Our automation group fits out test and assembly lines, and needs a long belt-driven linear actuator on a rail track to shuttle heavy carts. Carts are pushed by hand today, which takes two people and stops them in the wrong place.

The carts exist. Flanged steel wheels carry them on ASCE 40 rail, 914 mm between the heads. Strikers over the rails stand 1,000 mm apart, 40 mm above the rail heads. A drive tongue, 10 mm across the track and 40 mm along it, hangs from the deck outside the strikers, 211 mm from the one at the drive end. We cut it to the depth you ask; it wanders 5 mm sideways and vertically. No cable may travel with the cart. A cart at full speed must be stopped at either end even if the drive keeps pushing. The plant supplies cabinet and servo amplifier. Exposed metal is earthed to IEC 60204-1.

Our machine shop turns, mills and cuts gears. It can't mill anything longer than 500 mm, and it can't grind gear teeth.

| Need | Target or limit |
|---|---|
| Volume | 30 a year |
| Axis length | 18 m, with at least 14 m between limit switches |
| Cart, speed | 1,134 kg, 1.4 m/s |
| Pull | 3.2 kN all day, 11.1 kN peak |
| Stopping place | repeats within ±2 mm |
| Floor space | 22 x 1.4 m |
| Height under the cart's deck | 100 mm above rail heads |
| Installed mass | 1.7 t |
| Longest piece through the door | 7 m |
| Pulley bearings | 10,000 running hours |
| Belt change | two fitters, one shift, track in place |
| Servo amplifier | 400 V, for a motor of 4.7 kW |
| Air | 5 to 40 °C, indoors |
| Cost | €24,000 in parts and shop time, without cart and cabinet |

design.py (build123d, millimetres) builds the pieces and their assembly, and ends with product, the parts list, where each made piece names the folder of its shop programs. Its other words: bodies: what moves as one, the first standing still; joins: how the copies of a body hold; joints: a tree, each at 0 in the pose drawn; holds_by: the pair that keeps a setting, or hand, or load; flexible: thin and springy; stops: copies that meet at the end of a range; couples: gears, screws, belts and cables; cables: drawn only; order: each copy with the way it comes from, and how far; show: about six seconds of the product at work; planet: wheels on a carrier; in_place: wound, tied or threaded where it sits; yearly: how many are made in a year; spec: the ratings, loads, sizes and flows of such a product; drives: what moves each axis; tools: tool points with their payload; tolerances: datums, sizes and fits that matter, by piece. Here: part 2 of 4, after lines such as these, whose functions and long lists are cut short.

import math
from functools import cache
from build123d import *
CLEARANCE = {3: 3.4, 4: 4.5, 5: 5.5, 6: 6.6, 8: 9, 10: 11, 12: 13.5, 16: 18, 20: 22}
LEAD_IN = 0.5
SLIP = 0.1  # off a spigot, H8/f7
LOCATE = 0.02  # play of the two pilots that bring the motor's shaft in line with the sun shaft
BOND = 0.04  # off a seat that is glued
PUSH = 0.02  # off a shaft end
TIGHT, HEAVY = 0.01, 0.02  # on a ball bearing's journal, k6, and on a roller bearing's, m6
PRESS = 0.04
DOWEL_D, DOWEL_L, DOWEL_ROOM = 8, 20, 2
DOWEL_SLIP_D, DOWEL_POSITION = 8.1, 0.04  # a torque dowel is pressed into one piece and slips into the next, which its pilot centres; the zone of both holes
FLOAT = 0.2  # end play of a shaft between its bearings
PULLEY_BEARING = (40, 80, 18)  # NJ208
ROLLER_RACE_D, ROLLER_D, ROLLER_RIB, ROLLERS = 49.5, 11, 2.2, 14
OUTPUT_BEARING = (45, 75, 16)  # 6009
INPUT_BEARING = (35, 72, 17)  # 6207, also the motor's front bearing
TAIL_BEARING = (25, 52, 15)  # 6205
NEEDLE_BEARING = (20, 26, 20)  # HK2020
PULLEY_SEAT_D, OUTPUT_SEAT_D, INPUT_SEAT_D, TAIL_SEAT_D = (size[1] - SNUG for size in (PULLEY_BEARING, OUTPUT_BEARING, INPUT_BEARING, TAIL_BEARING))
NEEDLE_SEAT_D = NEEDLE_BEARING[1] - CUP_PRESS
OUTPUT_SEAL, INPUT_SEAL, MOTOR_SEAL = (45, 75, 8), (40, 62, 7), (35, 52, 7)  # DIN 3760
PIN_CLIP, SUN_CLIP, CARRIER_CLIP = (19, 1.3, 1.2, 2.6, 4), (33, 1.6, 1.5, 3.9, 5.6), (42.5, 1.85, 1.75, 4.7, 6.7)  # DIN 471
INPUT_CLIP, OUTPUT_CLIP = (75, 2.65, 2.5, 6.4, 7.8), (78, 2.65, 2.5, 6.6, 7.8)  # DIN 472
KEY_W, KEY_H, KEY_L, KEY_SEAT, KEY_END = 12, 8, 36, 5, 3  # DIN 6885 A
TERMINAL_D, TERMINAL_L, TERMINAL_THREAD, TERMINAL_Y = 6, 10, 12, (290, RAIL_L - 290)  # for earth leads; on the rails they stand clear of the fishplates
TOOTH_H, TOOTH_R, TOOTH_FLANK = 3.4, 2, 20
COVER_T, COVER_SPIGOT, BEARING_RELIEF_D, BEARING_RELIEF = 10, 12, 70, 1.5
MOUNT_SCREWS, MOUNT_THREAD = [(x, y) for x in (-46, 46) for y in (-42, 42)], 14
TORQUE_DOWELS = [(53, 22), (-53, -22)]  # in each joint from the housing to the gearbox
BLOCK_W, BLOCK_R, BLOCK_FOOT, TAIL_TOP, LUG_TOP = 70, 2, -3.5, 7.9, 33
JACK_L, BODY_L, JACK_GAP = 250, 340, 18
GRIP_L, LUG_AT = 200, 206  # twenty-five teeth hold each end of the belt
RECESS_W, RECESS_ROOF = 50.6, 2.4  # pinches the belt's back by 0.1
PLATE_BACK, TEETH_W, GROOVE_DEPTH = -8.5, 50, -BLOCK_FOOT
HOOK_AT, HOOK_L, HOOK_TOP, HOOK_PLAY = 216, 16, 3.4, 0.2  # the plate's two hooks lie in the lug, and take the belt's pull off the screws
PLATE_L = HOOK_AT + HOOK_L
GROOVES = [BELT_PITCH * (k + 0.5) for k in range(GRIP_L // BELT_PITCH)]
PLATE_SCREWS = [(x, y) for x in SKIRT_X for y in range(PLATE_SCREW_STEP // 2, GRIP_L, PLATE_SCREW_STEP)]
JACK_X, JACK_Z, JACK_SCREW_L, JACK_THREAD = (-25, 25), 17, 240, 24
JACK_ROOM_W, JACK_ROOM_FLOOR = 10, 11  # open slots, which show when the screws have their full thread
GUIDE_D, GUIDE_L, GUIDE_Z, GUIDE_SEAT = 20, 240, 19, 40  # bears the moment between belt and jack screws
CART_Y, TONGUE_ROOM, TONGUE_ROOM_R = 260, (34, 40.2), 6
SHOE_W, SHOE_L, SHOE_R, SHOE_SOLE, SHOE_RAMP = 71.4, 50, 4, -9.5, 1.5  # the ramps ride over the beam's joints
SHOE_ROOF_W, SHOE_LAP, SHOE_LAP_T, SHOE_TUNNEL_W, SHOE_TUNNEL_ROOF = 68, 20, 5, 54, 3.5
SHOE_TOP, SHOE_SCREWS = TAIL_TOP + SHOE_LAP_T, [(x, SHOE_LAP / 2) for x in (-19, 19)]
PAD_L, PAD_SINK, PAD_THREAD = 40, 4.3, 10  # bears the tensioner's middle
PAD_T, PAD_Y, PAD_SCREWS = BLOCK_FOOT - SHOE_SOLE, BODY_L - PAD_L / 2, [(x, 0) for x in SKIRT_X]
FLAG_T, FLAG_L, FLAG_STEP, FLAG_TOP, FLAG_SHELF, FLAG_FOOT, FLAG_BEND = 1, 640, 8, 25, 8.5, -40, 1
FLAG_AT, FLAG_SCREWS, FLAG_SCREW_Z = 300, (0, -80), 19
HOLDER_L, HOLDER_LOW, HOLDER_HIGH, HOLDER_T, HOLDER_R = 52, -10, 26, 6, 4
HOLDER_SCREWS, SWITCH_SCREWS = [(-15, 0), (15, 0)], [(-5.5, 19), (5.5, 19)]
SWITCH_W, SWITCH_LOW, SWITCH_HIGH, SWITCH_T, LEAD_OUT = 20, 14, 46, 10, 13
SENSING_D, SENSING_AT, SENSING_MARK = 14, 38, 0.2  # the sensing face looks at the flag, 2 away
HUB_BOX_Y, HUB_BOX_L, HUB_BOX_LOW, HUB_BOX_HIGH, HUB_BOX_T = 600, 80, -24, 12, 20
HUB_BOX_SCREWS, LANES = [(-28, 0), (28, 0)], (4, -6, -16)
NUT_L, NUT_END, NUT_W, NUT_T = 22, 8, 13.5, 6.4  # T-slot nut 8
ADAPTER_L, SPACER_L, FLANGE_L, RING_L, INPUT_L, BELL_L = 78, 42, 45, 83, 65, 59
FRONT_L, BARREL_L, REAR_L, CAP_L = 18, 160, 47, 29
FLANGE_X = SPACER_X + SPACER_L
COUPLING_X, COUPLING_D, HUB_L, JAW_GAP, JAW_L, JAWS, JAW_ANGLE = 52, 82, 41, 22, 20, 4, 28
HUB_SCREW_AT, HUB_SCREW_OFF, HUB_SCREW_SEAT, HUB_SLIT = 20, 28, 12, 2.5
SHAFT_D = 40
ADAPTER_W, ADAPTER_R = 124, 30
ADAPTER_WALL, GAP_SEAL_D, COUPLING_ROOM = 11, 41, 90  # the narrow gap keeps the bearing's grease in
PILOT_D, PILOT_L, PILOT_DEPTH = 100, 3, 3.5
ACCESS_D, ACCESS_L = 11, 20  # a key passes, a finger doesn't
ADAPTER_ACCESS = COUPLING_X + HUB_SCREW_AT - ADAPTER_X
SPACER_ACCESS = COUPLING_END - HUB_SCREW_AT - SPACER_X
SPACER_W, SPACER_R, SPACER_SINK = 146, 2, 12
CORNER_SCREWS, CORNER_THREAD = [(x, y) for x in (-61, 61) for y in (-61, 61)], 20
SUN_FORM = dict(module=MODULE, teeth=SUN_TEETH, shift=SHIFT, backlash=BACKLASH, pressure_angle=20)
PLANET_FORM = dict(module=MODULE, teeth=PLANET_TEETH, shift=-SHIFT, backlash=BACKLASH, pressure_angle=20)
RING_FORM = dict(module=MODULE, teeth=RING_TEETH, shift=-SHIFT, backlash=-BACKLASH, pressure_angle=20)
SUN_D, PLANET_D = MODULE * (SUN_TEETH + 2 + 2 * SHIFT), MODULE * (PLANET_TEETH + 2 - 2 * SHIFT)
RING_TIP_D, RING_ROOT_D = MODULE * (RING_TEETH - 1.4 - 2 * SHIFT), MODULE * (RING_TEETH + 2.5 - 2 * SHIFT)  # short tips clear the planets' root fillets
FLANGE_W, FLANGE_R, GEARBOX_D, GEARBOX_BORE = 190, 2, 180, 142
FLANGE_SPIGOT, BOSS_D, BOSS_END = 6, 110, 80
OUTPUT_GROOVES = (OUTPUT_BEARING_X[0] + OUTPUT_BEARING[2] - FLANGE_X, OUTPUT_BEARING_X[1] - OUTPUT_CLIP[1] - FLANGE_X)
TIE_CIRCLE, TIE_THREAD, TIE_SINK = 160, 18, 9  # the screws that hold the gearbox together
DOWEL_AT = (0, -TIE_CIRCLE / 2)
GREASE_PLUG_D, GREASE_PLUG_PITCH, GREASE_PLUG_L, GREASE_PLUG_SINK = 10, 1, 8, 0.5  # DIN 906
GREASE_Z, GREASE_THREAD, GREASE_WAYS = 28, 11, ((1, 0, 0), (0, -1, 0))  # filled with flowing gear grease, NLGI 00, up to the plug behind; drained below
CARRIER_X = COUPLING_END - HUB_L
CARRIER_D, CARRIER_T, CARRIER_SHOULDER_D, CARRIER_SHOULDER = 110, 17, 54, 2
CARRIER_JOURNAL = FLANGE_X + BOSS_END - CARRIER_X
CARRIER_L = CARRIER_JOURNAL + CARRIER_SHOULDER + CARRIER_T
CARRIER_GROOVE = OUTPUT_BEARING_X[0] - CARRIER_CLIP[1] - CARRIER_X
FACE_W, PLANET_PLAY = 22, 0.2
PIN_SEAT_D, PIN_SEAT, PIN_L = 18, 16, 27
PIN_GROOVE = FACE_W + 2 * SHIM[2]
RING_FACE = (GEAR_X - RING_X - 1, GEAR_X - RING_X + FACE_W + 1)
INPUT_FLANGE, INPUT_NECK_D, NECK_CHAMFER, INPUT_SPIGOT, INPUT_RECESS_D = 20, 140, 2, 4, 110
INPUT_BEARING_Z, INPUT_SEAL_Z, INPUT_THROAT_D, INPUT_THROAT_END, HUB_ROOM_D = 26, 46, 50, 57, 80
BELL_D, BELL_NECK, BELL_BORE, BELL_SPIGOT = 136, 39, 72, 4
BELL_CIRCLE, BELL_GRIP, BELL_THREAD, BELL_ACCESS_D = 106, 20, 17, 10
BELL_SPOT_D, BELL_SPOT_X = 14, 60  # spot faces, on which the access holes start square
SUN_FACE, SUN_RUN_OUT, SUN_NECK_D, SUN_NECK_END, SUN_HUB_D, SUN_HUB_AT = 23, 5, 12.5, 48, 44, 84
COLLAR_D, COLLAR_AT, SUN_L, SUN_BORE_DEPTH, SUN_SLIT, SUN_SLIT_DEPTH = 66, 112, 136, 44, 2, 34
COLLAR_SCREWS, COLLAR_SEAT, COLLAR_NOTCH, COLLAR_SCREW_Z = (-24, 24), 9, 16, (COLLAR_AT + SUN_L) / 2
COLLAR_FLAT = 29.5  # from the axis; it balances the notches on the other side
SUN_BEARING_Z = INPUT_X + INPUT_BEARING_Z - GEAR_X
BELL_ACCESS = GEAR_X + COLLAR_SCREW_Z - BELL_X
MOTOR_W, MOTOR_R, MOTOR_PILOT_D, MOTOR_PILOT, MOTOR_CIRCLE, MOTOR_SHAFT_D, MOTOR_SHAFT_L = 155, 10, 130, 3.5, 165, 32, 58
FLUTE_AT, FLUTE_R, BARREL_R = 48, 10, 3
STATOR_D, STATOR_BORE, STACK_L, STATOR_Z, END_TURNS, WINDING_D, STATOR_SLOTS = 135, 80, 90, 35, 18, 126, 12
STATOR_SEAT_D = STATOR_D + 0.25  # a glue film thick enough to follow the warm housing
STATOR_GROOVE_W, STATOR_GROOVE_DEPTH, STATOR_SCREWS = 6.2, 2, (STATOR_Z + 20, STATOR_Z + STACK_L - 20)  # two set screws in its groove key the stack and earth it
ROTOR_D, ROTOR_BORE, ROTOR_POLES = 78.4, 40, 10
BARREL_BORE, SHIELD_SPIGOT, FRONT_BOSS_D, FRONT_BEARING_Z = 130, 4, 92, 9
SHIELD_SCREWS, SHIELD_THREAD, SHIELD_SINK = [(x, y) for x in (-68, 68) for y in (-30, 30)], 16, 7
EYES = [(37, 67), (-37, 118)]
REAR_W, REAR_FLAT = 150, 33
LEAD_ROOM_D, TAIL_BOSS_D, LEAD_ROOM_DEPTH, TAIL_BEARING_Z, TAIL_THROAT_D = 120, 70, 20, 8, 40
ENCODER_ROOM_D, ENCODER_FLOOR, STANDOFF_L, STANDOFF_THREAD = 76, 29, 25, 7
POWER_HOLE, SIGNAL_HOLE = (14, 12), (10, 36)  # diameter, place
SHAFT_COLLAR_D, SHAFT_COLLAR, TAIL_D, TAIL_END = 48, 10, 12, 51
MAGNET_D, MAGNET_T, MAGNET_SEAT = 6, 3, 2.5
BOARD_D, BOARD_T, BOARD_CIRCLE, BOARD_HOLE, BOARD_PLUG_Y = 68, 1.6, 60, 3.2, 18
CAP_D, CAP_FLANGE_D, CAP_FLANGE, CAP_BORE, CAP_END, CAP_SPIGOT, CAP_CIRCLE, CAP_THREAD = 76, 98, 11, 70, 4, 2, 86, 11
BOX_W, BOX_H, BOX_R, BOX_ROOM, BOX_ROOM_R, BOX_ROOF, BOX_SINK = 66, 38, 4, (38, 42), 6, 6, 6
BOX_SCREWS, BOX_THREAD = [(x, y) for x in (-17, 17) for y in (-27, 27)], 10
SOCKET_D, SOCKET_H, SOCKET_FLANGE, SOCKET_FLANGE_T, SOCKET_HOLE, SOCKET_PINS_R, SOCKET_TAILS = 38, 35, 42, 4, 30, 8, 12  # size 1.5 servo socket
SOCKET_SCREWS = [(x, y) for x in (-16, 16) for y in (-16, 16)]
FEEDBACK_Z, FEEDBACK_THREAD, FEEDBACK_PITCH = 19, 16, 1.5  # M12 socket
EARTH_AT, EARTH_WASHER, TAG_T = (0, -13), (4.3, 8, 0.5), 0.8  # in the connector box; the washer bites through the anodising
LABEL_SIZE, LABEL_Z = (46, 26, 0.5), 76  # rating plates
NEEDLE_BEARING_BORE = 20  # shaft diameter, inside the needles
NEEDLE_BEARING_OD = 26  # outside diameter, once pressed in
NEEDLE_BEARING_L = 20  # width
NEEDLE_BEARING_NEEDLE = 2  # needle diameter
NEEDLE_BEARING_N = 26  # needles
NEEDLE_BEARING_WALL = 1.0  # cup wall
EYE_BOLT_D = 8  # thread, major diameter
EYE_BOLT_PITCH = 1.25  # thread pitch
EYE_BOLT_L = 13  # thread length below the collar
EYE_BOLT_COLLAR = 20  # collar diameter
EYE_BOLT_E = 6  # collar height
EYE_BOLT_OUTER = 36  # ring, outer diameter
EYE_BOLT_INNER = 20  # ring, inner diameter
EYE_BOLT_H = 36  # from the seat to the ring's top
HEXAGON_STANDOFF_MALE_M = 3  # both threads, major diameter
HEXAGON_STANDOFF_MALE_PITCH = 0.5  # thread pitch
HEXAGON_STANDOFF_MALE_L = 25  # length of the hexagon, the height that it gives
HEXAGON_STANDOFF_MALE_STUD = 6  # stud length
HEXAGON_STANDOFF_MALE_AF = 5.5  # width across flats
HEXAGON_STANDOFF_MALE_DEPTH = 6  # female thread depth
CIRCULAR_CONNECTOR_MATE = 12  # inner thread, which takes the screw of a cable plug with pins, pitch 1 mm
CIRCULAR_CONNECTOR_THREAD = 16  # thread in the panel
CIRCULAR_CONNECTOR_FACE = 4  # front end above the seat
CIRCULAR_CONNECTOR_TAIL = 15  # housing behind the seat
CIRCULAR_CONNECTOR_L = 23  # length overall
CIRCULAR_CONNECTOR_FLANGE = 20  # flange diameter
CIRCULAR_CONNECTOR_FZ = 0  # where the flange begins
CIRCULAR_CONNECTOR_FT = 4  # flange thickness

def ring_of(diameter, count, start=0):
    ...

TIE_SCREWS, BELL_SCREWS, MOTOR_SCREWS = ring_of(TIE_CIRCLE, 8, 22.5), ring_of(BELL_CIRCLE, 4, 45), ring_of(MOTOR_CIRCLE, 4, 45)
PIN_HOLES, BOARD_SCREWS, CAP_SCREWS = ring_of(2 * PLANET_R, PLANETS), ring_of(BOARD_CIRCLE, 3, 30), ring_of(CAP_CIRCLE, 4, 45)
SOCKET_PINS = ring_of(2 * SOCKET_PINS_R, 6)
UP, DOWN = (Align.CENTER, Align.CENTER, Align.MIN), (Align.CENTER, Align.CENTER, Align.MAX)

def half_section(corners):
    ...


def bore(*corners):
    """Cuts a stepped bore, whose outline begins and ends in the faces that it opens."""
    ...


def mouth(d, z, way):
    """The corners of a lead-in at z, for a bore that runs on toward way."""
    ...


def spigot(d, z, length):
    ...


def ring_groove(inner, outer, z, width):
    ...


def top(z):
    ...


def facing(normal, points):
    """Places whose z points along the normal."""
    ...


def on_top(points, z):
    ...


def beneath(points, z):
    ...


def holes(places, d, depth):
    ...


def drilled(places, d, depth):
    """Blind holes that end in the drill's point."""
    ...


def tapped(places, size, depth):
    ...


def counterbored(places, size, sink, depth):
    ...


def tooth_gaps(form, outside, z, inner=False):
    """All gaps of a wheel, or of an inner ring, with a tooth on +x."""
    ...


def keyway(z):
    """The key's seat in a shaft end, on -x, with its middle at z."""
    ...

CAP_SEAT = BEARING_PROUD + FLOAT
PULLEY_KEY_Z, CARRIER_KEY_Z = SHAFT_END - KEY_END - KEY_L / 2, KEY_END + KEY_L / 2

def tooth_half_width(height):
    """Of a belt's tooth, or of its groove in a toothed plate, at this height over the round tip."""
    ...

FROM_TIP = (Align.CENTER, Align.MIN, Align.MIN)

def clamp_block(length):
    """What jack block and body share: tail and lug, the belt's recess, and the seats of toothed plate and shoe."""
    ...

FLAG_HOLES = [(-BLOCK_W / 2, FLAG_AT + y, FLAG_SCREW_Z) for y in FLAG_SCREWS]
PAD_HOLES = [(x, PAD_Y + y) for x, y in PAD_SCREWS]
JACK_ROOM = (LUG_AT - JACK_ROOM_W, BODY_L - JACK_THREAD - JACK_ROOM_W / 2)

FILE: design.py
def make_tensioner_body():
    with BuildPart() as body:
        clamp_block(BODY_L)
        with BuildSketch(top(JACK_ROOM_FLOOR)):
            with Locations(*[(x, sum(JACK_ROOM) / 2) for x in JACK_X]):
                SlotCenterToCenter(JACK_ROOM[1] - JACK_ROOM[0], JACK_ROOM_W, rotation=90)
        extrude(amount=LUG_TOP, mode=Mode.SUBTRACT)
        with BuildSketch(top(BLOCK_FOOT)):
            with Locations((0, CART_Y)):
                RectangleRounded(*TONGUE_ROOM, TONGUE_ROOM_R)
        extrude(amount=LUG_TOP - BLOCK_FOOT, mode=Mode.SUBTRACT)
        holes(facing((0, 1, 0), [(x, BODY_L, JACK_Z) for x in JACK_X]), 8, BODY_L - JACK_ROOM[1])
        holes(facing((0, 1, 0), [(0, BODY_L, GUIDE_Z)]), GUIDE_D, GUIDE_SEAT)
        holes(facing((-1, 0, 0), FLAG_HOLES), 4, BLOCK_W / 2 - JACK_X[1])
        tapped(beneath(PAD_HOLES, BLOCK_FOOT), 5, PAD_THREAD)
    return body.part


def make_toothed_plate():
    half = tooth_half_width(GROOVE_DEPTH)
    with BuildPart() as plate:
        with BuildSketch(top(PLATE_BACK)):
            RectangleRounded(BLOCK_W, PLATE_L, BLOCK_R, align=(Align.CENTER, Align.MIN))
        extrude(amount=HOOK_TOP - PLATE_BACK)
        with Locations((0, 0, BLOCK_FOOT)):
            Box(BLOCK_W, HOOK_AT, HOOK_TOP - BLOCK_FOOT, align=FROM_TIP, mode=Mode.SUBTRACT)
            Box(RECESS_W, PLATE_L, HOOK_TOP - BLOCK_FOOT, align=FROM_TIP, mode=Mode.SUBTRACT)
            Box(TEETH_W, GRIP_L, GROOVE_DEPTH, align=FROM_TIP)
        with BuildSketch(Plane.YZ) as grooves:
            with Locations(*[(y, 0) for y in GROOVES]):
                Polygon((-half, 0), (0, -half / math.tan(math.radians(TOOTH_FLANK))), (half, 0), align=None)
            fillet(grooves.vertices().group_by(Axis.Y)[0], TOOTH_R)
        extrude(amount=TEETH_W / 2, both=True, mode=Mode.SUBTRACT)
        holes(on_top(PLATE_SCREWS, BLOCK_FOOT), 5, BLOCK_FOOT - PLATE_BACK)
    return plate.part


def make_glide_shoe():
    """It stands astride the belt before a block's tip, and laps onto the tail."""
    with BuildPart() as shoe:
        with BuildSketch(top(SHOE_SOLE)):
            RectangleRounded(SHOE_W, SHOE_L, SHOE_R, align=(Align.CENTER, Align.MAX))
        extrude(amount=TAIL_TOP - SHOE_SOLE)
        chamfer(shoe.edges().group_by(Axis.Z)[0], SHOE_RAMP)
        with BuildSketch(top(TAIL_TOP)):
            with Locations((0, SHOE_LAP)):
                RectangleRounded(SHOE_ROOF_W, SHOE_L + SHOE_LAP, SHOE_R, align=(Align.CENTER, Align.MAX))
        extrude(amount=SHOE_LAP_T)
        with Locations((0, -SHOE_L, SHOE_SOLE)):
            Box(SHOE_TUNNEL_W, SHOE_L, SHOE_TUNNEL_ROOF - SHOE_SOLE, align=FROM_TIP, mode=Mode.SUBTRACT)
        holes(on_top(SHOE_SCREWS, SHOE_TOP), CLEARANCE[5], SHOE_LAP_T)
    return shoe.part


def make_glide_pad():
    """z = 0 is its sole."""
    with BuildPart() as pad:
        with BuildSketch():
            RectangleRounded(SHOE_W, PAD_L, SHOE_R)
        extrude(amount=PAD_T)
        chamfer(pad.edges().group_by(Axis.Z)[0], SHOE_RAMP)
        counterbored(beneath(PAD_SCREWS, 0), 5, PAD_SINK, PAD_T)
    return pad.part


def make_flag():
    """x = 0 lies on the tensioner's side; it steps out over the shoes and the beam's lip, and hangs beside the beam."""
    t = FLAG_T
    with BuildPart() as flag:
        with BuildSketch(Plane.XZ) as section:
            Polygon((0, FLAG_TOP), (-t, FLAG_TOP), (-t, FLAG_SHELF + t), (-FLAG_STEP - t, FLAG_SHELF + t), (-FLAG_STEP - t, FLAG_FOOT), (-FLAG_STEP, FLAG_FOOT), (-FLAG_STEP, FLAG_SHELF), (0, FLAG_SHELF), align=None)
            for x, z, r in ((-t, FLAG_SHELF + t, FLAG_BEND), (0, FLAG_SHELF, FLAG_BEND + t), (-FLAG_STEP, FLAG_SHELF, FLAG_BEND), (-FLAG_STEP - t, FLAG_SHELF + t, FLAG_BEND + t)):
                fillet(section.vertices().sort_by_distance((x, z, 0))[0], r)
        extrude(amount=FLAG_L / 2, both=True)
        holes(facing((1, 0, 0), [(0, y, FLAG_SCREW_Z) for y in FLAG_SCREWS]), CLEARANCE[4], t)
    return flag.part


# ---- Switches
def make_switch_holder():
    with BuildPart() as holder:
        with BuildSketch():
            with Locations((0, (HOLDER_LOW + HOLDER_HIGH) / 2)):
                RectangleRounded(HOLDER_L, HOLDER_HIGH - HOLDER_LOW, HOLDER_R)
        extrude(amount=HOLDER_T)
        holes(on_top(HOLDER_SCREWS, HOLDER_T), CLEARANCE[5], HOLDER_T)
        holes(on_top(SWITCH_SCREWS, HOLDER_T), 3, HOLDER_T)
    return holder.part


def make_switch():
    """Its sensing face is at z = 0, and stands above the holder."""
    with BuildPart() as switch:
        with BuildSketch():
            with Locations((0, (SWITCH_LOW + SWITCH_HIGH) / 2)):
                RectangleRounded(SWITCH_W, SWITCH_HIGH - SWITCH_LOW, 1.5)
        extrude(amount=SWITCH_T)
        holes(beneath([(0, SENSING_AT)], 0), SENSING_D, SENSING_MARK)
        holes(on_top(SWITCH_SCREWS, SWITCH_T), CLEARANCE[3], SWITCH_T)
    return switch.part


def make_distributor():
    middle = (HUB_BOX_LOW + HUB_BOX_HIGH) / 2
    with BuildPart() as box:
        with BuildSketch():
            with Locations((0, middle)):
                RectangleRounded(HUB_BOX_L, HUB_BOX_HIGH - HUB_BOX_LOW, 3)
        extrude(amount=HUB_BOX_T)
        with Locations(*facing((-1, 0, 0), [(-HUB_BOX_L / 2, y, LEAD_OUT) for y in LANES])):  # three M8 plugs
            Cylinder(4.5, 14, align=UP)
        with Locations((0, middle, HUB_BOX_T)):  # M12 connector to the cabinet
            Cylinder(8, 10, align=UP)
        holes(on_top([(0, middle)], HUB_BOX_T + 10), 12, 9)
        counterbored(on_top(HUB_BOX_SCREWS, HUB_BOX_T), 5, HUB_BOX_T - HOLDER_T, HUB_BOX_T)
    return box.part


def make_slot_nut():
    with BuildPart() as nut:
        half = [(3.9, 1.2), (3.9, 0), (NUT_W / 2, 0), (NUT_W / 2, -4), (NUT_W / 2 - NUT_T + 4, -NUT_T)]
        with BuildSketch(Plane.YZ.offset(-NUT_END)):
            Polygon(*half[::-1], *[(-y, z) for y, z in half], align=None)
        extrude(amount=NUT_L)
        Cylinder(2.5, 4 * NUT_T, mode=Mode.SUBTRACT)
    return nut.part


# ---- Coupling and its blocks
def key_slot(width, z):
    """From above, to a coupling hub's screw."""
    with BuildSketch(Plane((HUB_SCREW_OFF, width / 2, z), (0, 0, 1), (0, 1, 0))) as slot:
        SlotOverall(ACCESS_L, ACCESS_D)
    extrude(slot.sketch, -width / 2, mode=Mode.SUBTRACT)


def make_adapter_block():
    with BuildPart() as block:
        with BuildSketch():
            RectangleRounded(ADAPTER_W, ADAPTER_W, ADAPTER_R)
        extrude(amount=ADAPTER_L)
        bore(*mouth(PULLEY_BEARING[1], 0, 1), (PULLEY_BEARING[1], CAP_SEAT), (BEARING_RELIEF_D, CAP_SEAT), (BEARING_RELIEF_D, CAP_SEAT + BEARING_RELIEF), (GAP_SEAL_D, CAP_SEAT + BEARING_RELIEF),
             (GAP_SEAL_D, ADAPTER_WALL), (COUPLING_ROOM, ADAPTER_WALL), (COUPLING_ROOM, ADAPTER_L - PILOT_DEPTH), (PILOT_D, ADAPTER_L - PILOT_DEPTH), *mouth(PILOT_D, ADAPTER_L, -1))
        holes(on_top(MOUNT_SCREWS, ADAPTER_L), CLEARANCE[8], ADAPTER_L)
        drilled(beneath(TORQUE_DOWELS, 0), DOWEL_SLIP_D, DOWEL_L / 2 + DOWEL_ROOM)
        drilled(on_top(TORQUE_DOWELS, ADAPTER_L), DOWEL_D, DOWEL_L / 2)
        key_slot(ADAPTER_W, ADAPTER_ACCESS)
    return block.part


def make_spacer():
    with BuildPart() as spacer:
        with BuildSketch():
            RectangleRounded(SPACER_W, SPACER_W, SPACER_R)
        extrude(amount=SPACER_L)
        spigot(PILOT_D - SLIP, 0, -PILOT_L)
        spigot(PILOT_D - SLIP, SPACER_L, PILOT_L)
        bore(*mouth(COUPLING_ROOM, -PILOT_L, 1), *mouth(COUPLING_ROOM, SPACER_L + PILOT_L, -1))
        counterbored(on_top(MOUNT_SCREWS, SPACER_L), 8, SPACER_SINK, SPACER_L)
        holes(on_top(CORNER_SCREWS, SPACER_L), CLEARANCE[8], SPACER_L)
        drilled(beneath(TORQUE_DOWELS, 0), DOWEL_SLIP_D, DOWEL_L / 2 + DOWEL_ROOM)
        drilled(on_top(TORQUE_DOWELS, SPACER_L), DOWEL_D, DOWEL_L / 2)
        key_slot(SPACER_W, SPACER_ACCESS)
    return spacer.part


def sector(angle):
    with BuildSketch() as wedge:
        Polygon((0, 0), *[(COUPLING_D * math.cos(a), COUPLING_D * math.sin(a)) for a in (math.radians(-angle / 2), math.radians(angle / 2))], align=None)
        Circle(COUPLING_D / 2 - LEAD_IN, mode=Mode.INTERSECT)
        Circle(SHAFT_D / 2 + 5, mode=Mode.SUBTRACT)
    return wedge.sketch


def make_coupling_hub(side):
    """The slit and its screw lie on that side of x, the keyway on the other."""
    jaw = sector(JAW_ANGLE)
    with BuildPart() as hub:
        revolve(half_section([(SHAFT_D, 0, 1), (COUPLING_D, 0, 1), (COUPLING_D, HUB_L), (SHAFT_D, HUB_L)]), Axis.Z)
        with BuildSketch(top(HUB_L)):
            with PolarLocations(0, JAWS, 90 / JAWS):
                add(jaw)
        extrude(amount=JAW_L)
        with Locations((side * COUPLING_D / 4, 0, 0)):
            Box(COUPLING_D / 2, HUB_SLIT, HUB_L, align=UP, mode=Mode.SUBTRACT)
        with Locations((-side * SHAFT_D / 2, 0, 0)):
            Box(2 * (KEY_H - KEY_SEAT + 0.3), KEY_W, HUB_L, align=UP, mode=Mode.SUBTRACT)
        screw = facing((0, 1, 0), [(side * HUB_SCREW_OFF, COUPLING_D / 2, HUB_SCREW_AT)])
        counterbored(screw, 10, COUPLING_D / 2 - HUB_SCREW_SEAT, COUPLING_D / 2)
        holes(screw, 10, COUPLING_D)
    return hub.part


def make_coupling_spider():
    lobe = sector(180 / JAWS - JAW_ANGLE)
    with BuildPart() as spider:
        with BuildSketch():
            Circle(SHAFT_D / 2 + 5)
            with PolarLocations(0, 2 * JAWS):
                add(lobe)
            Circle(SHAFT_D / 2 - 2, mode=Mode.SUBTRACT)
        extrude(amount=JAW_GAP)
    return spider.part


def make_key():
    with BuildPart() as key:
        with BuildSketch():
            SlotOverall(KEY_L, KEY_W)
        extrude(amount=KEY_H)
    return key.part


# ---- Gearbox
FLANGE_TERMINAL = facing((-1, 0, 0), [(-FLANGE_W / 2, 0, FLANGE_L / 2)])


def make_output_flange():
    with BuildPart() as flange:
        with BuildSketch():
            RectangleRounded(FLANGE_W, FLANGE_W, FLANGE_R)
        extrude(amount=FLANGE_L)
        spigot(GEARBOX_BORE - SLIP, FLANGE_L, FLANGE_SPIGOT)
        spigot(BOSS_D, FLANGE_L, BOSS_END - FLANGE_L)
        bore(*mouth(PILOT_D, 0, 1), (PILOT_D, PILOT_DEPTH), *mouth(OUTPUT_SEAT_D, PILOT_DEPTH, 1), *mouth(OUTPUT_SEAT_D, BOSS_END, -1))
        for z in OUTPUT_GROOVES:
            ring_groove(0, OUTPUT_CLIP[0], z, OUTPUT_CLIP[1])
        tapped(beneath(CORNER_SCREWS, 0), 8, CORNER_THREAD)
        tapped(on_top(TIE_SCREWS, FLANGE_L), 8, TIE_THREAD)
        drilled(beneath(TORQUE_DOWELS, 0), DOWEL_SLIP_D, DOWEL_L / 2 + DOWEL_ROOM)
        drilled(on_top([DOWEL_AT], FLANGE_L), DOWEL_D, DOWEL_L / 2)
        tapped(FLANGE_TERMINAL, TERMINAL_D, TERMINAL_THREAD)
    return flange.part


RING_GEAR = [(GEARBOX_BORE, 0, LEAD_IN), (GEARBOX_D, 0, LEAD_IN), (GEARBOX_D, RING_L, LEAD_IN), (GEARBOX_BORE, RING_L, LEAD_IN),
             (GEARBOX_BORE, RING_FACE[1]), (RING_TIP_D, RING_FACE[1]), (RING_TIP_D, RING_FACE[0]), (GEARBOX_BORE, RING_FACE[0])]
GREASE_PORTS = [facing(way, [(way[0] * GEARBOX_D / 2, way[1] * GEARBOX_D / 2, GREASE_Z)])[0] for way in GREASE_WAYS]


def make_ring_gear():
    with BuildPart() as ring:
        revolve(half_section(RING_GEAR), Axis.Z)
        extrude(tooth_gaps(RING_FORM, RING_ROOT_D, RING_FACE[0], inner=True), RING_FACE[1] - RING_FACE[0], mode=Mode.SUBTRACT)
        holes(beneath(TIE_SCREWS, 0), CLEARANCE[8], RING_L)
        drilled(beneath([DOWEL_AT], 0), DOWEL_D, DOWEL_L / 2 + DOWEL_ROOM)
        holes(GREASE_PORTS, GREASE_PLUG_D - GREASE_PLUG_PITCH, GEARBOX_D / 2)
        holes(GREASE_PORTS, GREASE_PLUG_D, GREASE_THREAD)
    return ring.part


CARRIER = [(0, 0), (SHAFT_D - PUSH, 0, 1), (SHAFT_D - PUSH, FLANGE_X - CARRIER_X - 3), (OUTPUT_BEARING[0] + TIGHT, FLANGE_X - CARRIER_X + 2), (OUTPUT_BEARING[0] + TIGHT, CARRIER_JOURNAL),
           (CARRIER_SHOULDER_D, CARRIER_JOURNAL), (CARRIER_SHOULDER_D, CARRIER_L - CARRIER_T), (CARRIER_D, CARRIER_L - CARRIER_T, 1), (CARRIER_D, CARRIER_L, 1), (0, CARRIER_L)]


def make_carrier():
    with BuildPart() as carrier:
        revolve(half_section(CARRIER), Axis.Z)
        ring_groove(CARRIER_CLIP[0], CARRIER_D, CARRIER_GROOVE, CARRIER_CLIP[1])
        holes(on_top(PIN_HOLES, CARRIER_L), PIN_SEAT_D, CARRIER_T)
        keyway(CARRIER_KEY_Z)
    return carrier.part


# z = 0 is the shoulder that lies on the carrier
PIN_RACE_D = NEEDLE_BEARING[0] - TIGHT
PLANET_PIN = [(0, -PIN_SEAT), (PIN_SEAT_D + PRESS, -PIN_SEAT, 0.8), (PIN_SEAT_D + PRESS, 0), (PIN_RACE_D, 0), (PIN_RACE_D, PIN_L, LEAD_IN), (0, PIN_L)]


def make_planet_pin():
    with BuildPart() as pin:
        revolve(half_section(PLANET_PIN), Axis.Z)
        ring_groove(PIN_CLIP[0], CARRIER_D, PIN_GROOVE, PIN_CLIP[1])
    return pin.part


PLANET_W = FACE_W - PLANET_PLAY
PLANET = [(NEEDLE_SEAT_D, 0, LEAD_IN), (PLANET_D, 0, LEAD_IN), (PLANET_D, PLANET_W, LEAD_IN), (NEEDLE_SEAT_D, PLANET_W, LEAD_IN)]


def make_planet():
    with BuildPart() as planet:
        revolve(half_section(PLANET), Axis.Z)
        extrude(tooth_gaps(PLANET_FORM, PLANET_D, 0), PLANET_W, mode=Mode.SUBTRACT)
    return planet.part


SUN_JOURNAL_D, SUN_SHOULDER = INPUT_BEARING[0] + TIGHT, SUN_BEARING_Z + INPUT_BEARING[2]
SUN_BORE_D = MOTOR_SHAFT_D + TIGHT + PUSH
SUN_SHAFT = [(0, 0), (SUN_D, 0, LEAD_IN), (SUN_D, SUN_FACE), (SUN_NECK_D, SUN_FACE + SUN_RUN_OUT), (SUN_NECK_D, SUN_NECK_END), (SUN_JOURNAL_D, SUN_NECK_END, 1), (SUN_JOURNAL_D, SUN_SHOULDER),
             (INPUT_SEAL[0], SUN_SHOULDER, LEAD_IN), (INPUT_SEAL[0], SUN_HUB_AT), (SUN_HUB_D, SUN_HUB_AT, LEAD_IN), (SUN_HUB_D, COLLAR_AT), (COLLAR_D, COLLAR_AT, 1), (COLLAR_D, SUN_L, 1),
             (SUN_BORE_D, SUN_L, 1), (SUN_BORE_D, SUN_L - SUN_BORE_DEPTH), (0, SUN_L - SUN_BORE_DEPTH)]


def make_sun_shaft():
    """Sun gear, input shaft and the slit hub that clamps the motor's shaft."""
    with BuildPart() as sun:
        revolve(half_section(SUN_SHAFT), Axis.Z)
        extrude(tooth_gaps(SUN_FORM, SUN_D, 0), SUN_FACE + SUN_RUN_OUT, mode=Mode.SUBTRACT)
        ring_groove(SUN_CLIP[0], COLLAR_D, SUN_BEARING_Z - SUN_CLIP[1], SUN_CLIP[1])
        with Locations((0, 0, SUN_L)):
            Box(SUN_SLIT, COLLAR_D + 2, SUN_SLIT_DEPTH, align=DOWN, mode=Mode.SUBTRACT)
        screws = facing((1, 0, 0), [(COLLAR_D / 2, y, COLLAR_SCREW_Z) for y in COLLAR_SCREWS])
        with BuildSketch(Plane.YZ.offset(COLLAR_SEAT)):  # the heads lie in open notches
            with Locations(*[(1.5 * y, COLLAR_SCREW_Z) for y in COLLAR_SCREWS]):
                SlotCenterToCenter(COLLAR_SCREWS[1], COLLAR_NOTCH)
        extrude(amount=COLLAR_D / 2, mode=Mode.SUBTRACT)
        holes(screws, CLEARANCE[8], COLLAR_D / 2)
        holes(screws, 8, COLLAR_D)
        split(bisect_by=Plane.YZ.offset(-COLLAR_FLAT))
    return sun.part


INPUT_SEAL_END, INPUT_SHOULDER = INPUT_SEAL_Z + INPUT_SEAL[2], INPUT_BEARING_Z + INPUT_BEARING[2]
INPUT_COVER = [(INPUT_RECESS_D, -INPUT_SPIGOT), (GEARBOX_BORE - SLIP, -INPUT_SPIGOT, LEAD_IN), (GEARBOX_BORE - SLIP, 0), (GEARBOX_D, 0, LEAD_IN), (GEARBOX_D, INPUT_FLANGE, NECK_CHAMFER),
               (INPUT_NECK_D, INPUT_FLANGE), (INPUT_NECK_D, INPUT_L, NECK_CHAMFER), (HUB_ROOM_D, INPUT_L, LEAD_IN), (HUB_ROOM_D, INPUT_THROAT_END), (INPUT_THROAT_D, INPUT_THROAT_END),
               (INPUT_THROAT_D, INPUT_SEAL_END), (INPUT_SEAL[1], INPUT_SEAL_END), (INPUT_SEAL[1], INPUT_SHOULDER, LEAD_IN), (INPUT_SEAT_D, INPUT_SHOULDER), (INPUT_SEAT_D, 0, LEAD_IN), (INPUT_RECESS_D, 0)]


def make_input_cover():
    with BuildPart() as cover:
        revolve(half_section(INPUT_COVER), Axis.Z)
        ring_groove(0, INPUT_CLIP[0], INPUT_BEARING_Z - INPUT_CLIP[1], INPUT_CLIP[1])
        counterbored(on_top(TIE_SCREWS, INPUT_FLANGE), 8, TIE_SINK, INPUT_FLANGE)
        tapped(on_top(BELL_SCREWS, INPUT_L), 8, BELL_THREAD)
    return cover.part

BELL_PILOT_D = MOTOR_PILOT_D + LOCATE


def make_motor_adapter():
    with BuildPart() as bell:
        revolve(half_section([(0, 0), (BELL_D, 0, NECK_CHAMFER), (BELL_D, BELL_NECK), (0, BELL_NECK)]), Axis.Z)
        with BuildSketch(top(BELL_NECK)):
            RectangleRounded(MOTOR_W, MOTOR_W, MOTOR_R)
        extrude(amount=BELL_L - BELL_NECK)
        spigot(HUB_ROOM_D - LOCATE, 0, -BELL_SPIGOT)
        bore(*mouth(BELL_BORE, -BELL_SPIGOT, 1), (BELL_BORE, BELL_L - BELL_SPIGOT), (BELL_PILOT_D, BELL_L - BELL_SPIGOT), *mouth(BELL_PILOT_D, BELL_L, -1))
        counterbored(on_top(BELL_SCREWS, BELL_L), 8, BELL_L - BELL_GRIP, BELL_L)
        holes(on_top(MOTOR_SCREWS, BELL_L), 10, BELL_L - BELL_NECK)
        access = facing((1, 0, 0), [(BELL_D / 2, y, BELL_ACCESS) for y in COLLAR_SCREWS])  # to the hub's screws
        holes(access, BELL_SPOT_D, BELL_D / 2 - BELL_SPOT_X)
        holes(access, BELL_ACCESS_D, BELL_D / 2)
    return bell.part


# ---- Motor
FRONT_BOSS_END = FRONT_BEARING_Z + INPUT_BEARING[2] + 2


def make_motor_flange():
    with BuildPart() as flange:
        with BuildSketch():
            RectangleRounded(MOTOR_W, MOTOR_W, MOTOR_R)
        extrude(amount=FRONT_L)
        spigot(MOTOR_PILOT_D, 0, -MOTOR_PILOT)
        spigot(BARREL_BORE - SLIP, FRONT_L, SHIELD_SPIGOT)
        spigot(FRONT_BOSS_D, FRONT_L, FRONT_BOSS_END - FRONT_L)
        bore(*mouth(MOTOR_SEAL[1], -MOTOR_PILOT, 1), (MOTOR_SEAL[1], FRONT_BEARING_Z), (INPUT_SEAT_D, FRONT_BEARING_Z), *mouth(INPUT_SEAT_D, FRONT_BOSS_END, -1))
        holes(beneath(MOTOR_SCREWS, 0), CLEARANCE[10], FRONT_L)
        counterbored(beneath(SHIELD_SCREWS, 0), 6, SHIELD_SINK, FRONT_L)
    return flange.part


@cache
def barrel_section():
    """Square, with a flute down each corner for the flange's screws."""
    with BuildSketch() as section:
        Rectangle(MOTOR_W, 2 * FLUTE_AT)
        Rectangle(2 * FLUTE_AT, MOTOR_W)
        fillet(section.vertices().sort_by_distance((0, 0, 0))[:4], FLUTE_R)
        fillet(section.vertices().sort_by_distance((0, 0, 0))[-8:], BARREL_R)
    return section.sketch


EYE_DEPTH = MOTOR_W / 2 - FLUTE_AT
STATOR_HOLES = [(0, -MOTOR_W / 2, z) for z in STATOR_SCREWS]


def make_motor_housing():
    with BuildPart() as housing:
        extrude(barrel_section(), BARREL_L)
        bore(*mouth(BARREL_BORE, 0, 1), (BARREL_BORE, STATOR_Z), (STATOR_SEAT_D, STATOR_Z), *mouth(STATOR_SEAT_D, BARREL_L, -1))
        tapped(beneath(SHIELD_SCREWS, 0) + on_top(SHIELD_SCREWS, BARREL_L), 6, SHIELD_THREAD)
        holes(facing((0, 1, 0), [(x, MOTOR_W / 2, z) for x, z in EYES]), 8, EYE_DEPTH)
        holes(facing((0, -1, 0), STATOR_HOLES), 6, EYE_DEPTH)
    return housing.part


REAR_OUTLINE = [(REAR_W / 2, -REAR_FLAT), (REAR_W / 2, REAR_FLAT), (REAR_FLAT, REAR_W / 2), (-REAR_FLAT, REAR_W / 2), (-REAR_W / 2, REAR_FLAT), (-REAR_W / 2, -REAR_FLAT), (-REAR_FLAT, -REAR_W / 2), (REAR_FLAT, -REAR_W / 2)]
TAIL_SEAT = TAIL_BEARING_Z + TAIL_BEARING[2] + FLOAT
BOX_HOLES = [(y, REAR_W / 2, REAR_L / 2 + x) for x, y in (*BOX_SCREWS, EARTH_AT)]


def make_rear_shield():
    with BuildPart() as shield:
        with BuildSketch() as outline:
            Polygon(*REAR_OUTLINE, align=None)
            fillet(outline.vertices(), BARREL_R)
        extrude(amount=REAR_L)
        spigot(STATOR_SEAT_D - SLIP, 0, -SHIELD_SPIGOT)
        ring_groove(TAIL_BOSS_D, LEAD_ROOM_D, -SHIELD_SPIGOT, SHIELD_SPIGOT + LEAD_ROOM_DEPTH)
        bore(*mouth(TAIL_SEAT_D, -SHIELD_SPIGOT, 1), (TAIL_SEAT_D, TAIL_SEAT), (TAIL_THROAT_D, TAIL_SEAT), (TAIL_THROAT_D, ENCODER_FLOOR), (ENCODER_ROOM_D, ENCODER_FLOOR), *mouth(ENCODER_ROOM_D, REAR_L, -1))
        counterbored(on_top(SHIELD_SCREWS, REAR_L), 6, REAR_L - FRONT_L + SHIELD_SINK, REAR_L)
        tapped(on_top(BOARD_SCREWS, ENCODER_FLOOR), 3, STANDOFF_THREAD)
        tapped(on_top(CAP_SCREWS, REAR_L), 4, CAP_THREAD)
        tapped(facing((0, 1, 0), BOX_HOLES), 4, BOX_THREAD)
        for (d, z), room in ((POWER_HOLE, LEAD_ROOM_D), (SIGNAL_HOLE, ENCODER_ROOM_D)):
            holes(facing((0, 1, 0), [(0, REAR_W / 2, z)]), d, (REAR_W - room) / 2 + 2)
    return shield.part


# z = 0 is the motor's mounting face
ROTOR_Z, TAIL_Z = FRONT_L + STATOR_Z, FRONT_L + BARREL_L + TAIL_BEARING_Z
MOTOR_SHAFT_END = FRONT_L + BARREL_L + TAIL_END
MOTOR_SHAFT = [(0, -MOTOR_SHAFT_L), (MOTOR_SHAFT_D + TIGHT, -MOTOR_SHAFT_L, 1), (MOTOR_SHAFT_D + TIGHT, 0), (INPUT_BEARING[0] + TIGHT, 0, 1), (INPUT_BEARING[0] + TIGHT, FRONT_BEARING_Z + INPUT_BEARING[2]),
               (ROTOR_BORE - BOND, FRONT_BEARING_Z + INPUT_BEARING[2], LEAD_IN), (ROTOR_BORE - BOND, ROTOR_Z + STACK_L), (SHAFT_COLLAR_D, ROTOR_Z + STACK_L, LEAD_IN), (SHAFT_COLLAR_D, ROTOR_Z + STACK_L + SHAFT_COLLAR, LEAD_IN),
               (MOTOR_SHAFT_D, ROTOR_Z + STACK_L + SHAFT_COLLAR), (MOTOR_SHAFT_D, TAIL_Z, LEAD_IN), (TAIL_BEARING[0] + TIGHT, TAIL_Z), (TAIL_BEARING[0] + TIGHT, TAIL_Z + TAIL_BEARING[2] + 2, 1),
               (TAIL_D, TAIL_Z + TAIL_BEARING[2] + 2), (TAIL_D, MOTOR_SHAFT_END, LEAD_IN), (0, MOTOR_SHAFT_END)]


def make_motor_shaft():
    with BuildPart() as shaft:
        revolve(half_section(MOTOR_SHAFT), Axis.Z)
        holes(on_top([(0, 0)], MOTOR_SHAFT_END), MAGNET_D + 0.1, MAGNET_SEAT)
    return shaft.part


def stator_slots(play):
    with BuildSketch() as slots:
        with PolarLocations((STATOR_BORE + WINDING_D) / 4, STATOR_SLOTS, 180 / STATOR_SLOTS):
            Trapezoid(19 - play, 16 - play, 76, rotation=90)
    return slots.sketch


def make_stator_stack():
    with BuildPart() as stack:
        revolve(half_section([(STATOR_BORE, 0), (STATOR_D, 0, LEAD_IN), (STATOR_D, STACK_L), (STATOR_BORE, STACK_L)]), Axis.Z)
        extrude(stator_slots(0), STACK_L, mode=Mode.SUBTRACT)
        with Locations((0, -STATOR_D / 2, 0)):
            Box(STATOR_GROOVE_W, 2 * STATOR_GROOVE_DEPTH, STACK_L, align=UP, mode=Mode.SUBTRACT)
    return stack.part


def make_stator_windings():
    with BuildPart() as windings:
        extrude(stator_slots(0.2), STACK_L)
        for z, way in ((0, -1), (STACK_L, 1)):
            revolve(half_section([(STATOR_BORE + 4, z), (WINDING_D, z), (WINDING_D, z + way * END_TURNS, 5), (STATOR_BORE + 4, z + way * END_TURNS, 5)]), Axis.Z)
    return windings.part


def make_rotor():
    with BuildPart() as rotor:
        with BuildSketch():
            Circle(ROTOR_D / 2)
            Circle(ROTOR_BORE / 2, mode=Mode.SUBTRACT)
            with PolarLocations(ROTOR_D / 2, ROTOR_POLES):
                Rectangle(8, 3, mode=Mode.SUBTRACT)  # between the magnets
        extrude(amount=STACK_L)
    return rotor.part


def make_encoder_board():
    with BuildPart() as board:
        Cylinder(BOARD_D / 2, BOARD_T, align=UP)
        holes(on_top(BOARD_SCREWS, BOARD_T), BOARD_HOLE, BOARD_T)
    return board.part


ENCODER_CAP = [(CAP_BORE, -CAP_SPIGOT, LEAD_IN), (ENCODER_ROOM_D - SLIP, -CAP_SPIGOT, LEAD_IN), (ENCODER_ROOM_D - SLIP, 0), (CAP_FLANGE_D, 0, LEAD_IN), (CAP_FLANGE_D, CAP_FLANGE, 1),
               (CAP_D, CAP_FLANGE), (CAP_D, CAP_L, NECK_CHAMFER), (0, CAP_L), (0, CAP_L - CAP_END), (CAP_BORE, CAP_L - CAP_END)]


def make_encoder_cap():
    with BuildPart() as cap:
        revolve(half_section(ENCODER_CAP), Axis.Z)
        holes(on_top(CAP_SCREWS, CAP_FLANGE), CLEARANCE[4], CAP_FLANGE)
    return cap.part


def make_connector_box():
    with BuildPart() as box:
        with BuildSketch():
            RectangleRounded(REAR_L, BOX_W, BOX_R)
        extrude(amount=BOX_H)
        with BuildSketch():
            RectangleRounded(*BOX_ROOM, BOX_ROOM_R)
        extrude(amount=BOX_H - BOX_ROOF, mode=Mode.SUBTRACT)
        holes(on_top([(0, 0)], BOX_H), SOCKET_HOLE, BOX_ROOF)
        holes(on_top(SOCKET_SCREWS, BOX_H), 4, BOX_ROOF)
        counterbored(on_top(BOX_SCREWS, BOX_H), 4, BOX_SINK, BOX_H)
        holes(facing((0, 1, 0), [(0, BOX_W / 2, FEEDBACK_Z)]), FEEDBACK_THREAD, BOX_W / 2)
    return box.part


def make_power_socket():
    neck = SOCKET_D - 4
    with BuildPart() as socket:
        with BuildSketch():
            RectangleRounded(SOCKET_FLANGE, SOCKET_FLANGE, 4)
        extrude(amount=SOCKET_FLANGE_T)
        revolve(half_section([(0, -BOX_ROOF), (SOCKET_HOLE - 0.4, -BOX_ROOF), (SOCKET_HOLE - 0.4, 0), (neck, 0), (neck, 14), (SOCKET_D, 16), (SOCKET_D, SOCKET_H, 1),
                              (neck - 2, SOCKET_H), (neck - 2, SOCKET_H - 12), (0, SOCKET_H - 12)]), Axis.Z)
        with Locations((0, neck / 2 - 1, SOCKET_H - 1)):  # the key
            Box(3, 3, 11, align=DOWN)
        holes(on_top(SOCKET_SCREWS, SOCKET_FLANGE_T), CLEARANCE[4], SOCKET_FLANGE_T)
        holes(on_top(SOCKET_PINS, SOCKET_H), 3.6, SOCKET_H + BOX_ROOF)
    return socket.part


def make_power_contacts():
    with BuildPart() as contacts:
        with Locations(*on_top(SOCKET_PINS, -SOCKET_TAILS)):
            Cylinder(1.8, SOCKET_TAILS + SOCKET_H - 2, align=UP)
    return contacts.part


def make_rating_plate():
    with BuildPart() as plate:
        with BuildSketch():
            RectangleRounded(*LABEL_SIZE[:2], BLOCK_R)
        extrude(amount=LABEL_SIZE[2])
    return plate.part


# ---- Standard parts
def make_bearing_inner(size):
    d, outside, width = size
    room = (outside - d) / 2
    with BuildPart() as ring:
        revolve(half_section([(d, 0, LEAD_IN), (d + 0.6 * room, 0), (d + 0.6 * room, width), (d, width, LEAD_IN)]), Axis.Z)
        with Locations((0, 0, width / 2)):
            Torus((d + room) / 2, 0.29 * room + 0.04, mode=Mode.SUBTRACT)
    return ring.part


def make_bearing_outer(size):
    """With its balls and both seals."""
    d, outside, width = size
    room = (outside - d) / 2
    lip, race = d + 0.6 * room + 0.1, outside - 0.6 * room
    with BuildPart() as ring:
        revolve(half_section([(race, 0), (outside, 0, LEAD_IN), (outside, width, LEAD_IN), (race, width), (race, width - 0.5), (lip, width - 0.5), (lip, width - 1.5), (race, width - 1.5),
                              (race, 1.5), (lip, 1.5), (lip, 0.5), (race, 0.5)]), Axis.Z)
        with Locations(*on_top(ring_of(d + room, int((d + room) / room * 3), 10), width / 2)):
            Sphere(0.29 * room)
    return ring.part


def make_roller_bearing_inner():
    """Its one rib is at z = 0."""
    d, _, width = PULLEY_BEARING
    rib, side = ROLLER_RACE_D + 2 * ROLLER_RIB, (width - ROLLER_D) / 2 - 0.04
    with BuildPart() as ring:
        revolve(half_section([(d, 0, LEAD_IN), (rib, 0), (rib, side), (ROLLER_RACE_D, side), (ROLLER_RACE_D, width, 1), (d, width, LEAD_IN)]), Axis.Z)
    return ring.part


def make_roller_bearing_outer():
    """With its rollers."""
    _, outside, width = PULLEY_BEARING
    rib = ROLLER_RACE_D + 2 * (ROLLER_D - ROLLER_RIB)
    with BuildPart() as ring:
        revolve(half_section([(rib, 0), (outside, 0, LEAD_IN), (outside, width, LEAD_IN), (rib, width)]), Axis.Z)
        with Locations(*on_top(ring_of(ROLLER_RACE_D + ROLLER_D + 0.06, ROLLERS), width / 2)):
            Cylinder(ROLLER_D / 2, ROLLER_D)
    return ring.part


def make_seal(size):
    d, outside, w = size
    h = outside - d
    case = [(0.93, 0), (1, 0.1), (1, 0.9), (0.93, 1), (0.76, 1), (0.72, 0.95), (0.72, 0.28)]
    lip = [(0.6, 0.28), (0.5, 0.42), (0.8, 0.6), (0.8, 0.8), (0.6, 0.95), (0.46, 0.95), (0, 0.72), (0.41, 0.28), (0.44, 0)]
    with BuildPart() as seal:
        revolve(half_section([(d + a * h, b * w) for a, b in case] + [(d + a * w, b * w) for a, b in lip]), Axis.Z)
    return seal.part


def make_circlip(size, way):
    """way: 1 on a shaft, -1 in a bore."""
    groove, _, thick, wide, lug = size
    r, gap = groove / 2, lug
    with BuildPart() as ring:
        with BuildSketch():
            Circle(r + wide)
            with Locations((0, way * 0.2 * wide)):  # it thins toward the lugs
                Circle(r + way * 0.8 * wide, mode=Mode.INTERSECT if way > 0 else Mode.SUBTRACT)
            with Locations((0, -r - way * lug / 4 + 0.5 * gap**2 / r)):
                Rectangle(3 * gap, 1.5 * lug)
            Circle(r, mode=Mode.SUBTRACT if way > 0 else Mode.INTERSECT)
            Rectangle(gap, 2 * r, align=(Align.CENTER, Align.MAX), mode=Mode.SUBTRACT)
            with Locations(*[(side * gap, -math.sqrt((r + way * lug / 2) ** 2 - gap**2)) for side in (-1, 1)]):
                Circle(lug / 5, mode=Mode.SUBTRACT)
        extrude(amount=thick)
    return ring.part


def make_round(d, length, inside=0, edge=0):
    """Shims, dowels and the magnet."""
    corner = (edge,) if edge else ()
    with BuildPart() as piece:
        revolve(half_section([(inside, 0), (d, 0, *corner), (d, length, *corner), (inside, length)]), Axis.Z)
    return piece.part


def make_lock_washer(size):
    inside, outside, thick = size
    return make_round(outside, thick, inside)


def hexagon(across, z, height, mode=Mode.ADD):
    with BuildSketch(top(z)) as section:
        RegularPolygon(across / 2, 6, major_radius=False)
    extrude(section.sketch, height, mode=mode)


def shank(d, length):
    return [(d, 0), (d, -length, min(0.6, 0.12 * d)), (0, -length)]


CAP_HEAD = {3: (5.5, 2.5), 4: (7, 3), 5: (8.5, 4), 6: (10, 5), 8: (13, 6), 10: (16, 8), 20: (30, 17)}  # diameter, key
BUTTON_HEAD = {3: (5.7, 2), 4: (7.6, 2.5), 5: (9.5, 3), 6: (10.5, 4), 8: (14, 5)}
HEXAGON = {8: (13, 5.3, 6.8), 12: (18, 7.5, 10.8), 16: (24, 10, 14.8)}  # across flats, head, nut


def make_cap_screw(d, length, low=False):
    (head, key), high = CAP_HEAD[d], 0.7 * d if low else d
    with BuildPart() as screw:
        revolve(half_section([(0, high), (head, high, 0.09 * d), (head, 0), *shank(d, length)]), Axis.Z)
        hexagon(key - low, high, -0.55 * high, Mode.SUBTRACT)
    return screw.part


def make_button_screw(d, length):
    (head, key), high = BUTTON_HEAD[d], 0.55 * d
    with BuildPart() as screw:
        revolve(half_section([(0, high), (0.45 * head, high), (0.75 * head, 0.7 * high), (head, 0.15 * high), (head, 0), *shank(d, length)]), Axis.Z)
        hexagon(key, high, -0.6 * high, Mode.SUBTRACT)
    return screw.part


def make_set_screw(d, length):
    with BuildPart() as screw:
        revolve(half_section([(0, 0), *shank(d, length)]), Axis.Z)
        hexagon(d / 2, 0, -min(0.39 * length, d / 2), Mode.SUBTRACT)
    return screw.part


def hexagon_head(across, high):
    hexagon(across, 0, high)
    revolve(half_section([(0, 0), (across, 0), (1.2 * across, 0.06 * across), (1.2 * across, high - 0.06 * across), (across, high), (0, high)]), Axis.Z, mode=Mode.INTERSECT)


def make_bolt(d, length):
    with BuildPart() as bolt:
        hexagon_head(*HEXAGON[d][:2])
        revolve(half_section([(0, 0), *shank(d, length)]), Axis.Z)
    return bolt.part


def make_nut(d):
    across, _, high = HEXAGON[d]
    with BuildPart() as nut:
        hexagon_head(across, high)
        Cylinder(d / 2, high, align=UP, mode=Mode.SUBTRACT)
    return nut.part


def make_needle_bearing_cup():
    with BuildPart() as cup:
        Cylinder(NEEDLE_BEARING_OD / 2, NEEDLE_BEARING_L)
        fillet(cup.edges().filter_by(GeomType.CIRCLE), 0.8 * NEEDLE_BEARING_WALL)  # drawn and rolled over
        Cylinder(NEEDLE_BEARING_OD / 2 - NEEDLE_BEARING_WALL, NEEDLE_BEARING_L - 2 * NEEDLE_BEARING_WALL, mode=Mode.SUBTRACT)
        Cylinder(NEEDLE_BEARING_BORE / 2 + 0.2 * NEEDLE_BEARING_NEEDLE, NEEDLE_BEARING_L, mode=Mode.SUBTRACT)  # the lips keep the cage in
    return Pos(0, 0, NEEDLE_BEARING_L / 2) * cup.part


def make_needle_bearing_needles():
    middle, room = (NEEDLE_BEARING_BORE + NEEDLE_BEARING_NEEDLE) / 2, NEEDLE_BEARING_L - 2 * NEEDLE_BEARING_WALL
    with BuildPart() as needles:
        Cylinder(middle + 0.25 * NEEDLE_BEARING_NEEDLE, room - 0.2)  # the cage
        Cylinder(middle - 0.2 * NEEDLE_BEARING_NEEDLE, room, mode=Mode.SUBTRACT)
        with PolarLocations(middle, NEEDLE_BEARING_N):
            Cylinder(NEEDLE_BEARING_NEEDLE / 2 - 0.01, room - 0.4 * NEEDLE_BEARING_NEEDLE - 0.6)
    return Pos(0, 0, NEEDLE_BEARING_L / 2) * needles.part


def make_eye_bolt_bolt():
    wire = (EYE_BOLT_OUTER - EYE_BOLT_INNER) / 2
    middle = EYE_BOLT_H - EYE_BOLT_OUTER / 2
    with BuildPart() as bolt:
        Cylinder(EYE_BOLT_D / 2, EYE_BOLT_L, align=(Align.CENTER, Align.CENTER, Align.MAX))
        chamfer(bolt.faces().sort_by(Axis.Z)[0].edges(), EYE_BOLT_PITCH * 0.6)
        # the collar rises as a cone into the ring
        Cylinder(EYE_BOLT_COLLAR / 2, 0.45 * EYE_BOLT_E, align=(Align.CENTER, Align.CENTER, Align.MIN))
        with Locations((0, 0, 0.45 * EYE_BOLT_E)):
            Cone(0.49 * EYE_BOLT_COLLAR, 0.28 * wire, 0.55 * EYE_BOLT_E, align=(Align.CENTER, Align.CENTER, Align.MIN))
        with Locations(Location((0, 0, middle), (90, 0, 0))):
            Torus(EYE_BOLT_OUTER / 2 - wire / 2, wire / 2)
    return bolt.part


def make_hexagon_standoff_male_standoff():
    up, down = (Align.CENTER, Align.CENTER, Align.MIN), (Align.CENTER, Align.CENTER, Align.MAX)
    with BuildPart() as standoff:
        Cylinder(0.59 * HEXAGON_STANDOFF_MALE_AF, HEXAGON_STANDOFF_MALE_L, align=up)
        chamfer(standoff.edges().filter_by(GeomType.CIRCLE), 0.08 * HEXAGON_STANDOFF_MALE_AF)  # turned ends, which cut the hexagon's corners
        with BuildSketch():
            RegularPolygon(HEXAGON_STANDOFF_MALE_AF / 2, 6, major_radius=False, rotation=30)
        extrude(amount=HEXAGON_STANDOFF_MALE_L, mode=Mode.INTERSECT)
        with Locations((0, 0, HEXAGON_STANDOFF_MALE_L)):
            Cylinder(HEXAGON_STANDOFF_MALE_M / 2, HEXAGON_STANDOFF_MALE_DEPTH, align=down, mode=Mode.SUBTRACT)  # female thread, at its major diameter
        Cylinder(HEXAGON_STANDOFF_MALE_M / 2 - 0.65 * HEXAGON_STANDOFF_MALE_PITCH, 1.5 * HEXAGON_STANDOFF_MALE_PITCH, align=down)  # undercut
        with Locations((0, 0, -1.5 * HEXAGON_STANDOFF_MALE_PITCH)):
            Cylinder(HEXAGON_STANDOFF_MALE_M / 2, HEXAGON_STANDOFF_MALE_STUD - 1.5 * HEXAGON_STANDOFF_MALE_PITCH, align=down)  # stud
        chamfer(standoff.edges().group_by(Axis.Z)[0], 0.6 * HEXAGON_STANDOFF_MALE_PITCH)
    return standoff.part


def make_circular_connector_shell():
    with BuildPart() as shell:
        with Locations((0, 0, -CIRCULAR_CONNECTOR_TAIL)):
            Cylinder(CIRCULAR_CONNECTOR_THREAD / 2, CIRCULAR_CONNECTOR_TAIL + CIRCULAR_CONNECTOR_FACE, align=(Align.CENTER, Align.CENTER, Align.MIN))
        with Locations((0, 0, CIRCULAR_CONNECTOR_FZ)):
            Cylinder(CIRCULAR_CONNECTOR_FLANGE / 2, CIRCULAR_CONNECTOR_FT, align=(Align.CENTER, Align.CENTER, Align.MIN))
        chamfer(shell.faces().sort_by(Axis.Z)[-1].edges(), 0.4)
        Cylinder(CIRCULAR_CONNECTOR_MATE / 2, 3 * CIRCULAR_CONNECTOR_L, mode=Mode.SUBTRACT)
    return shell.part
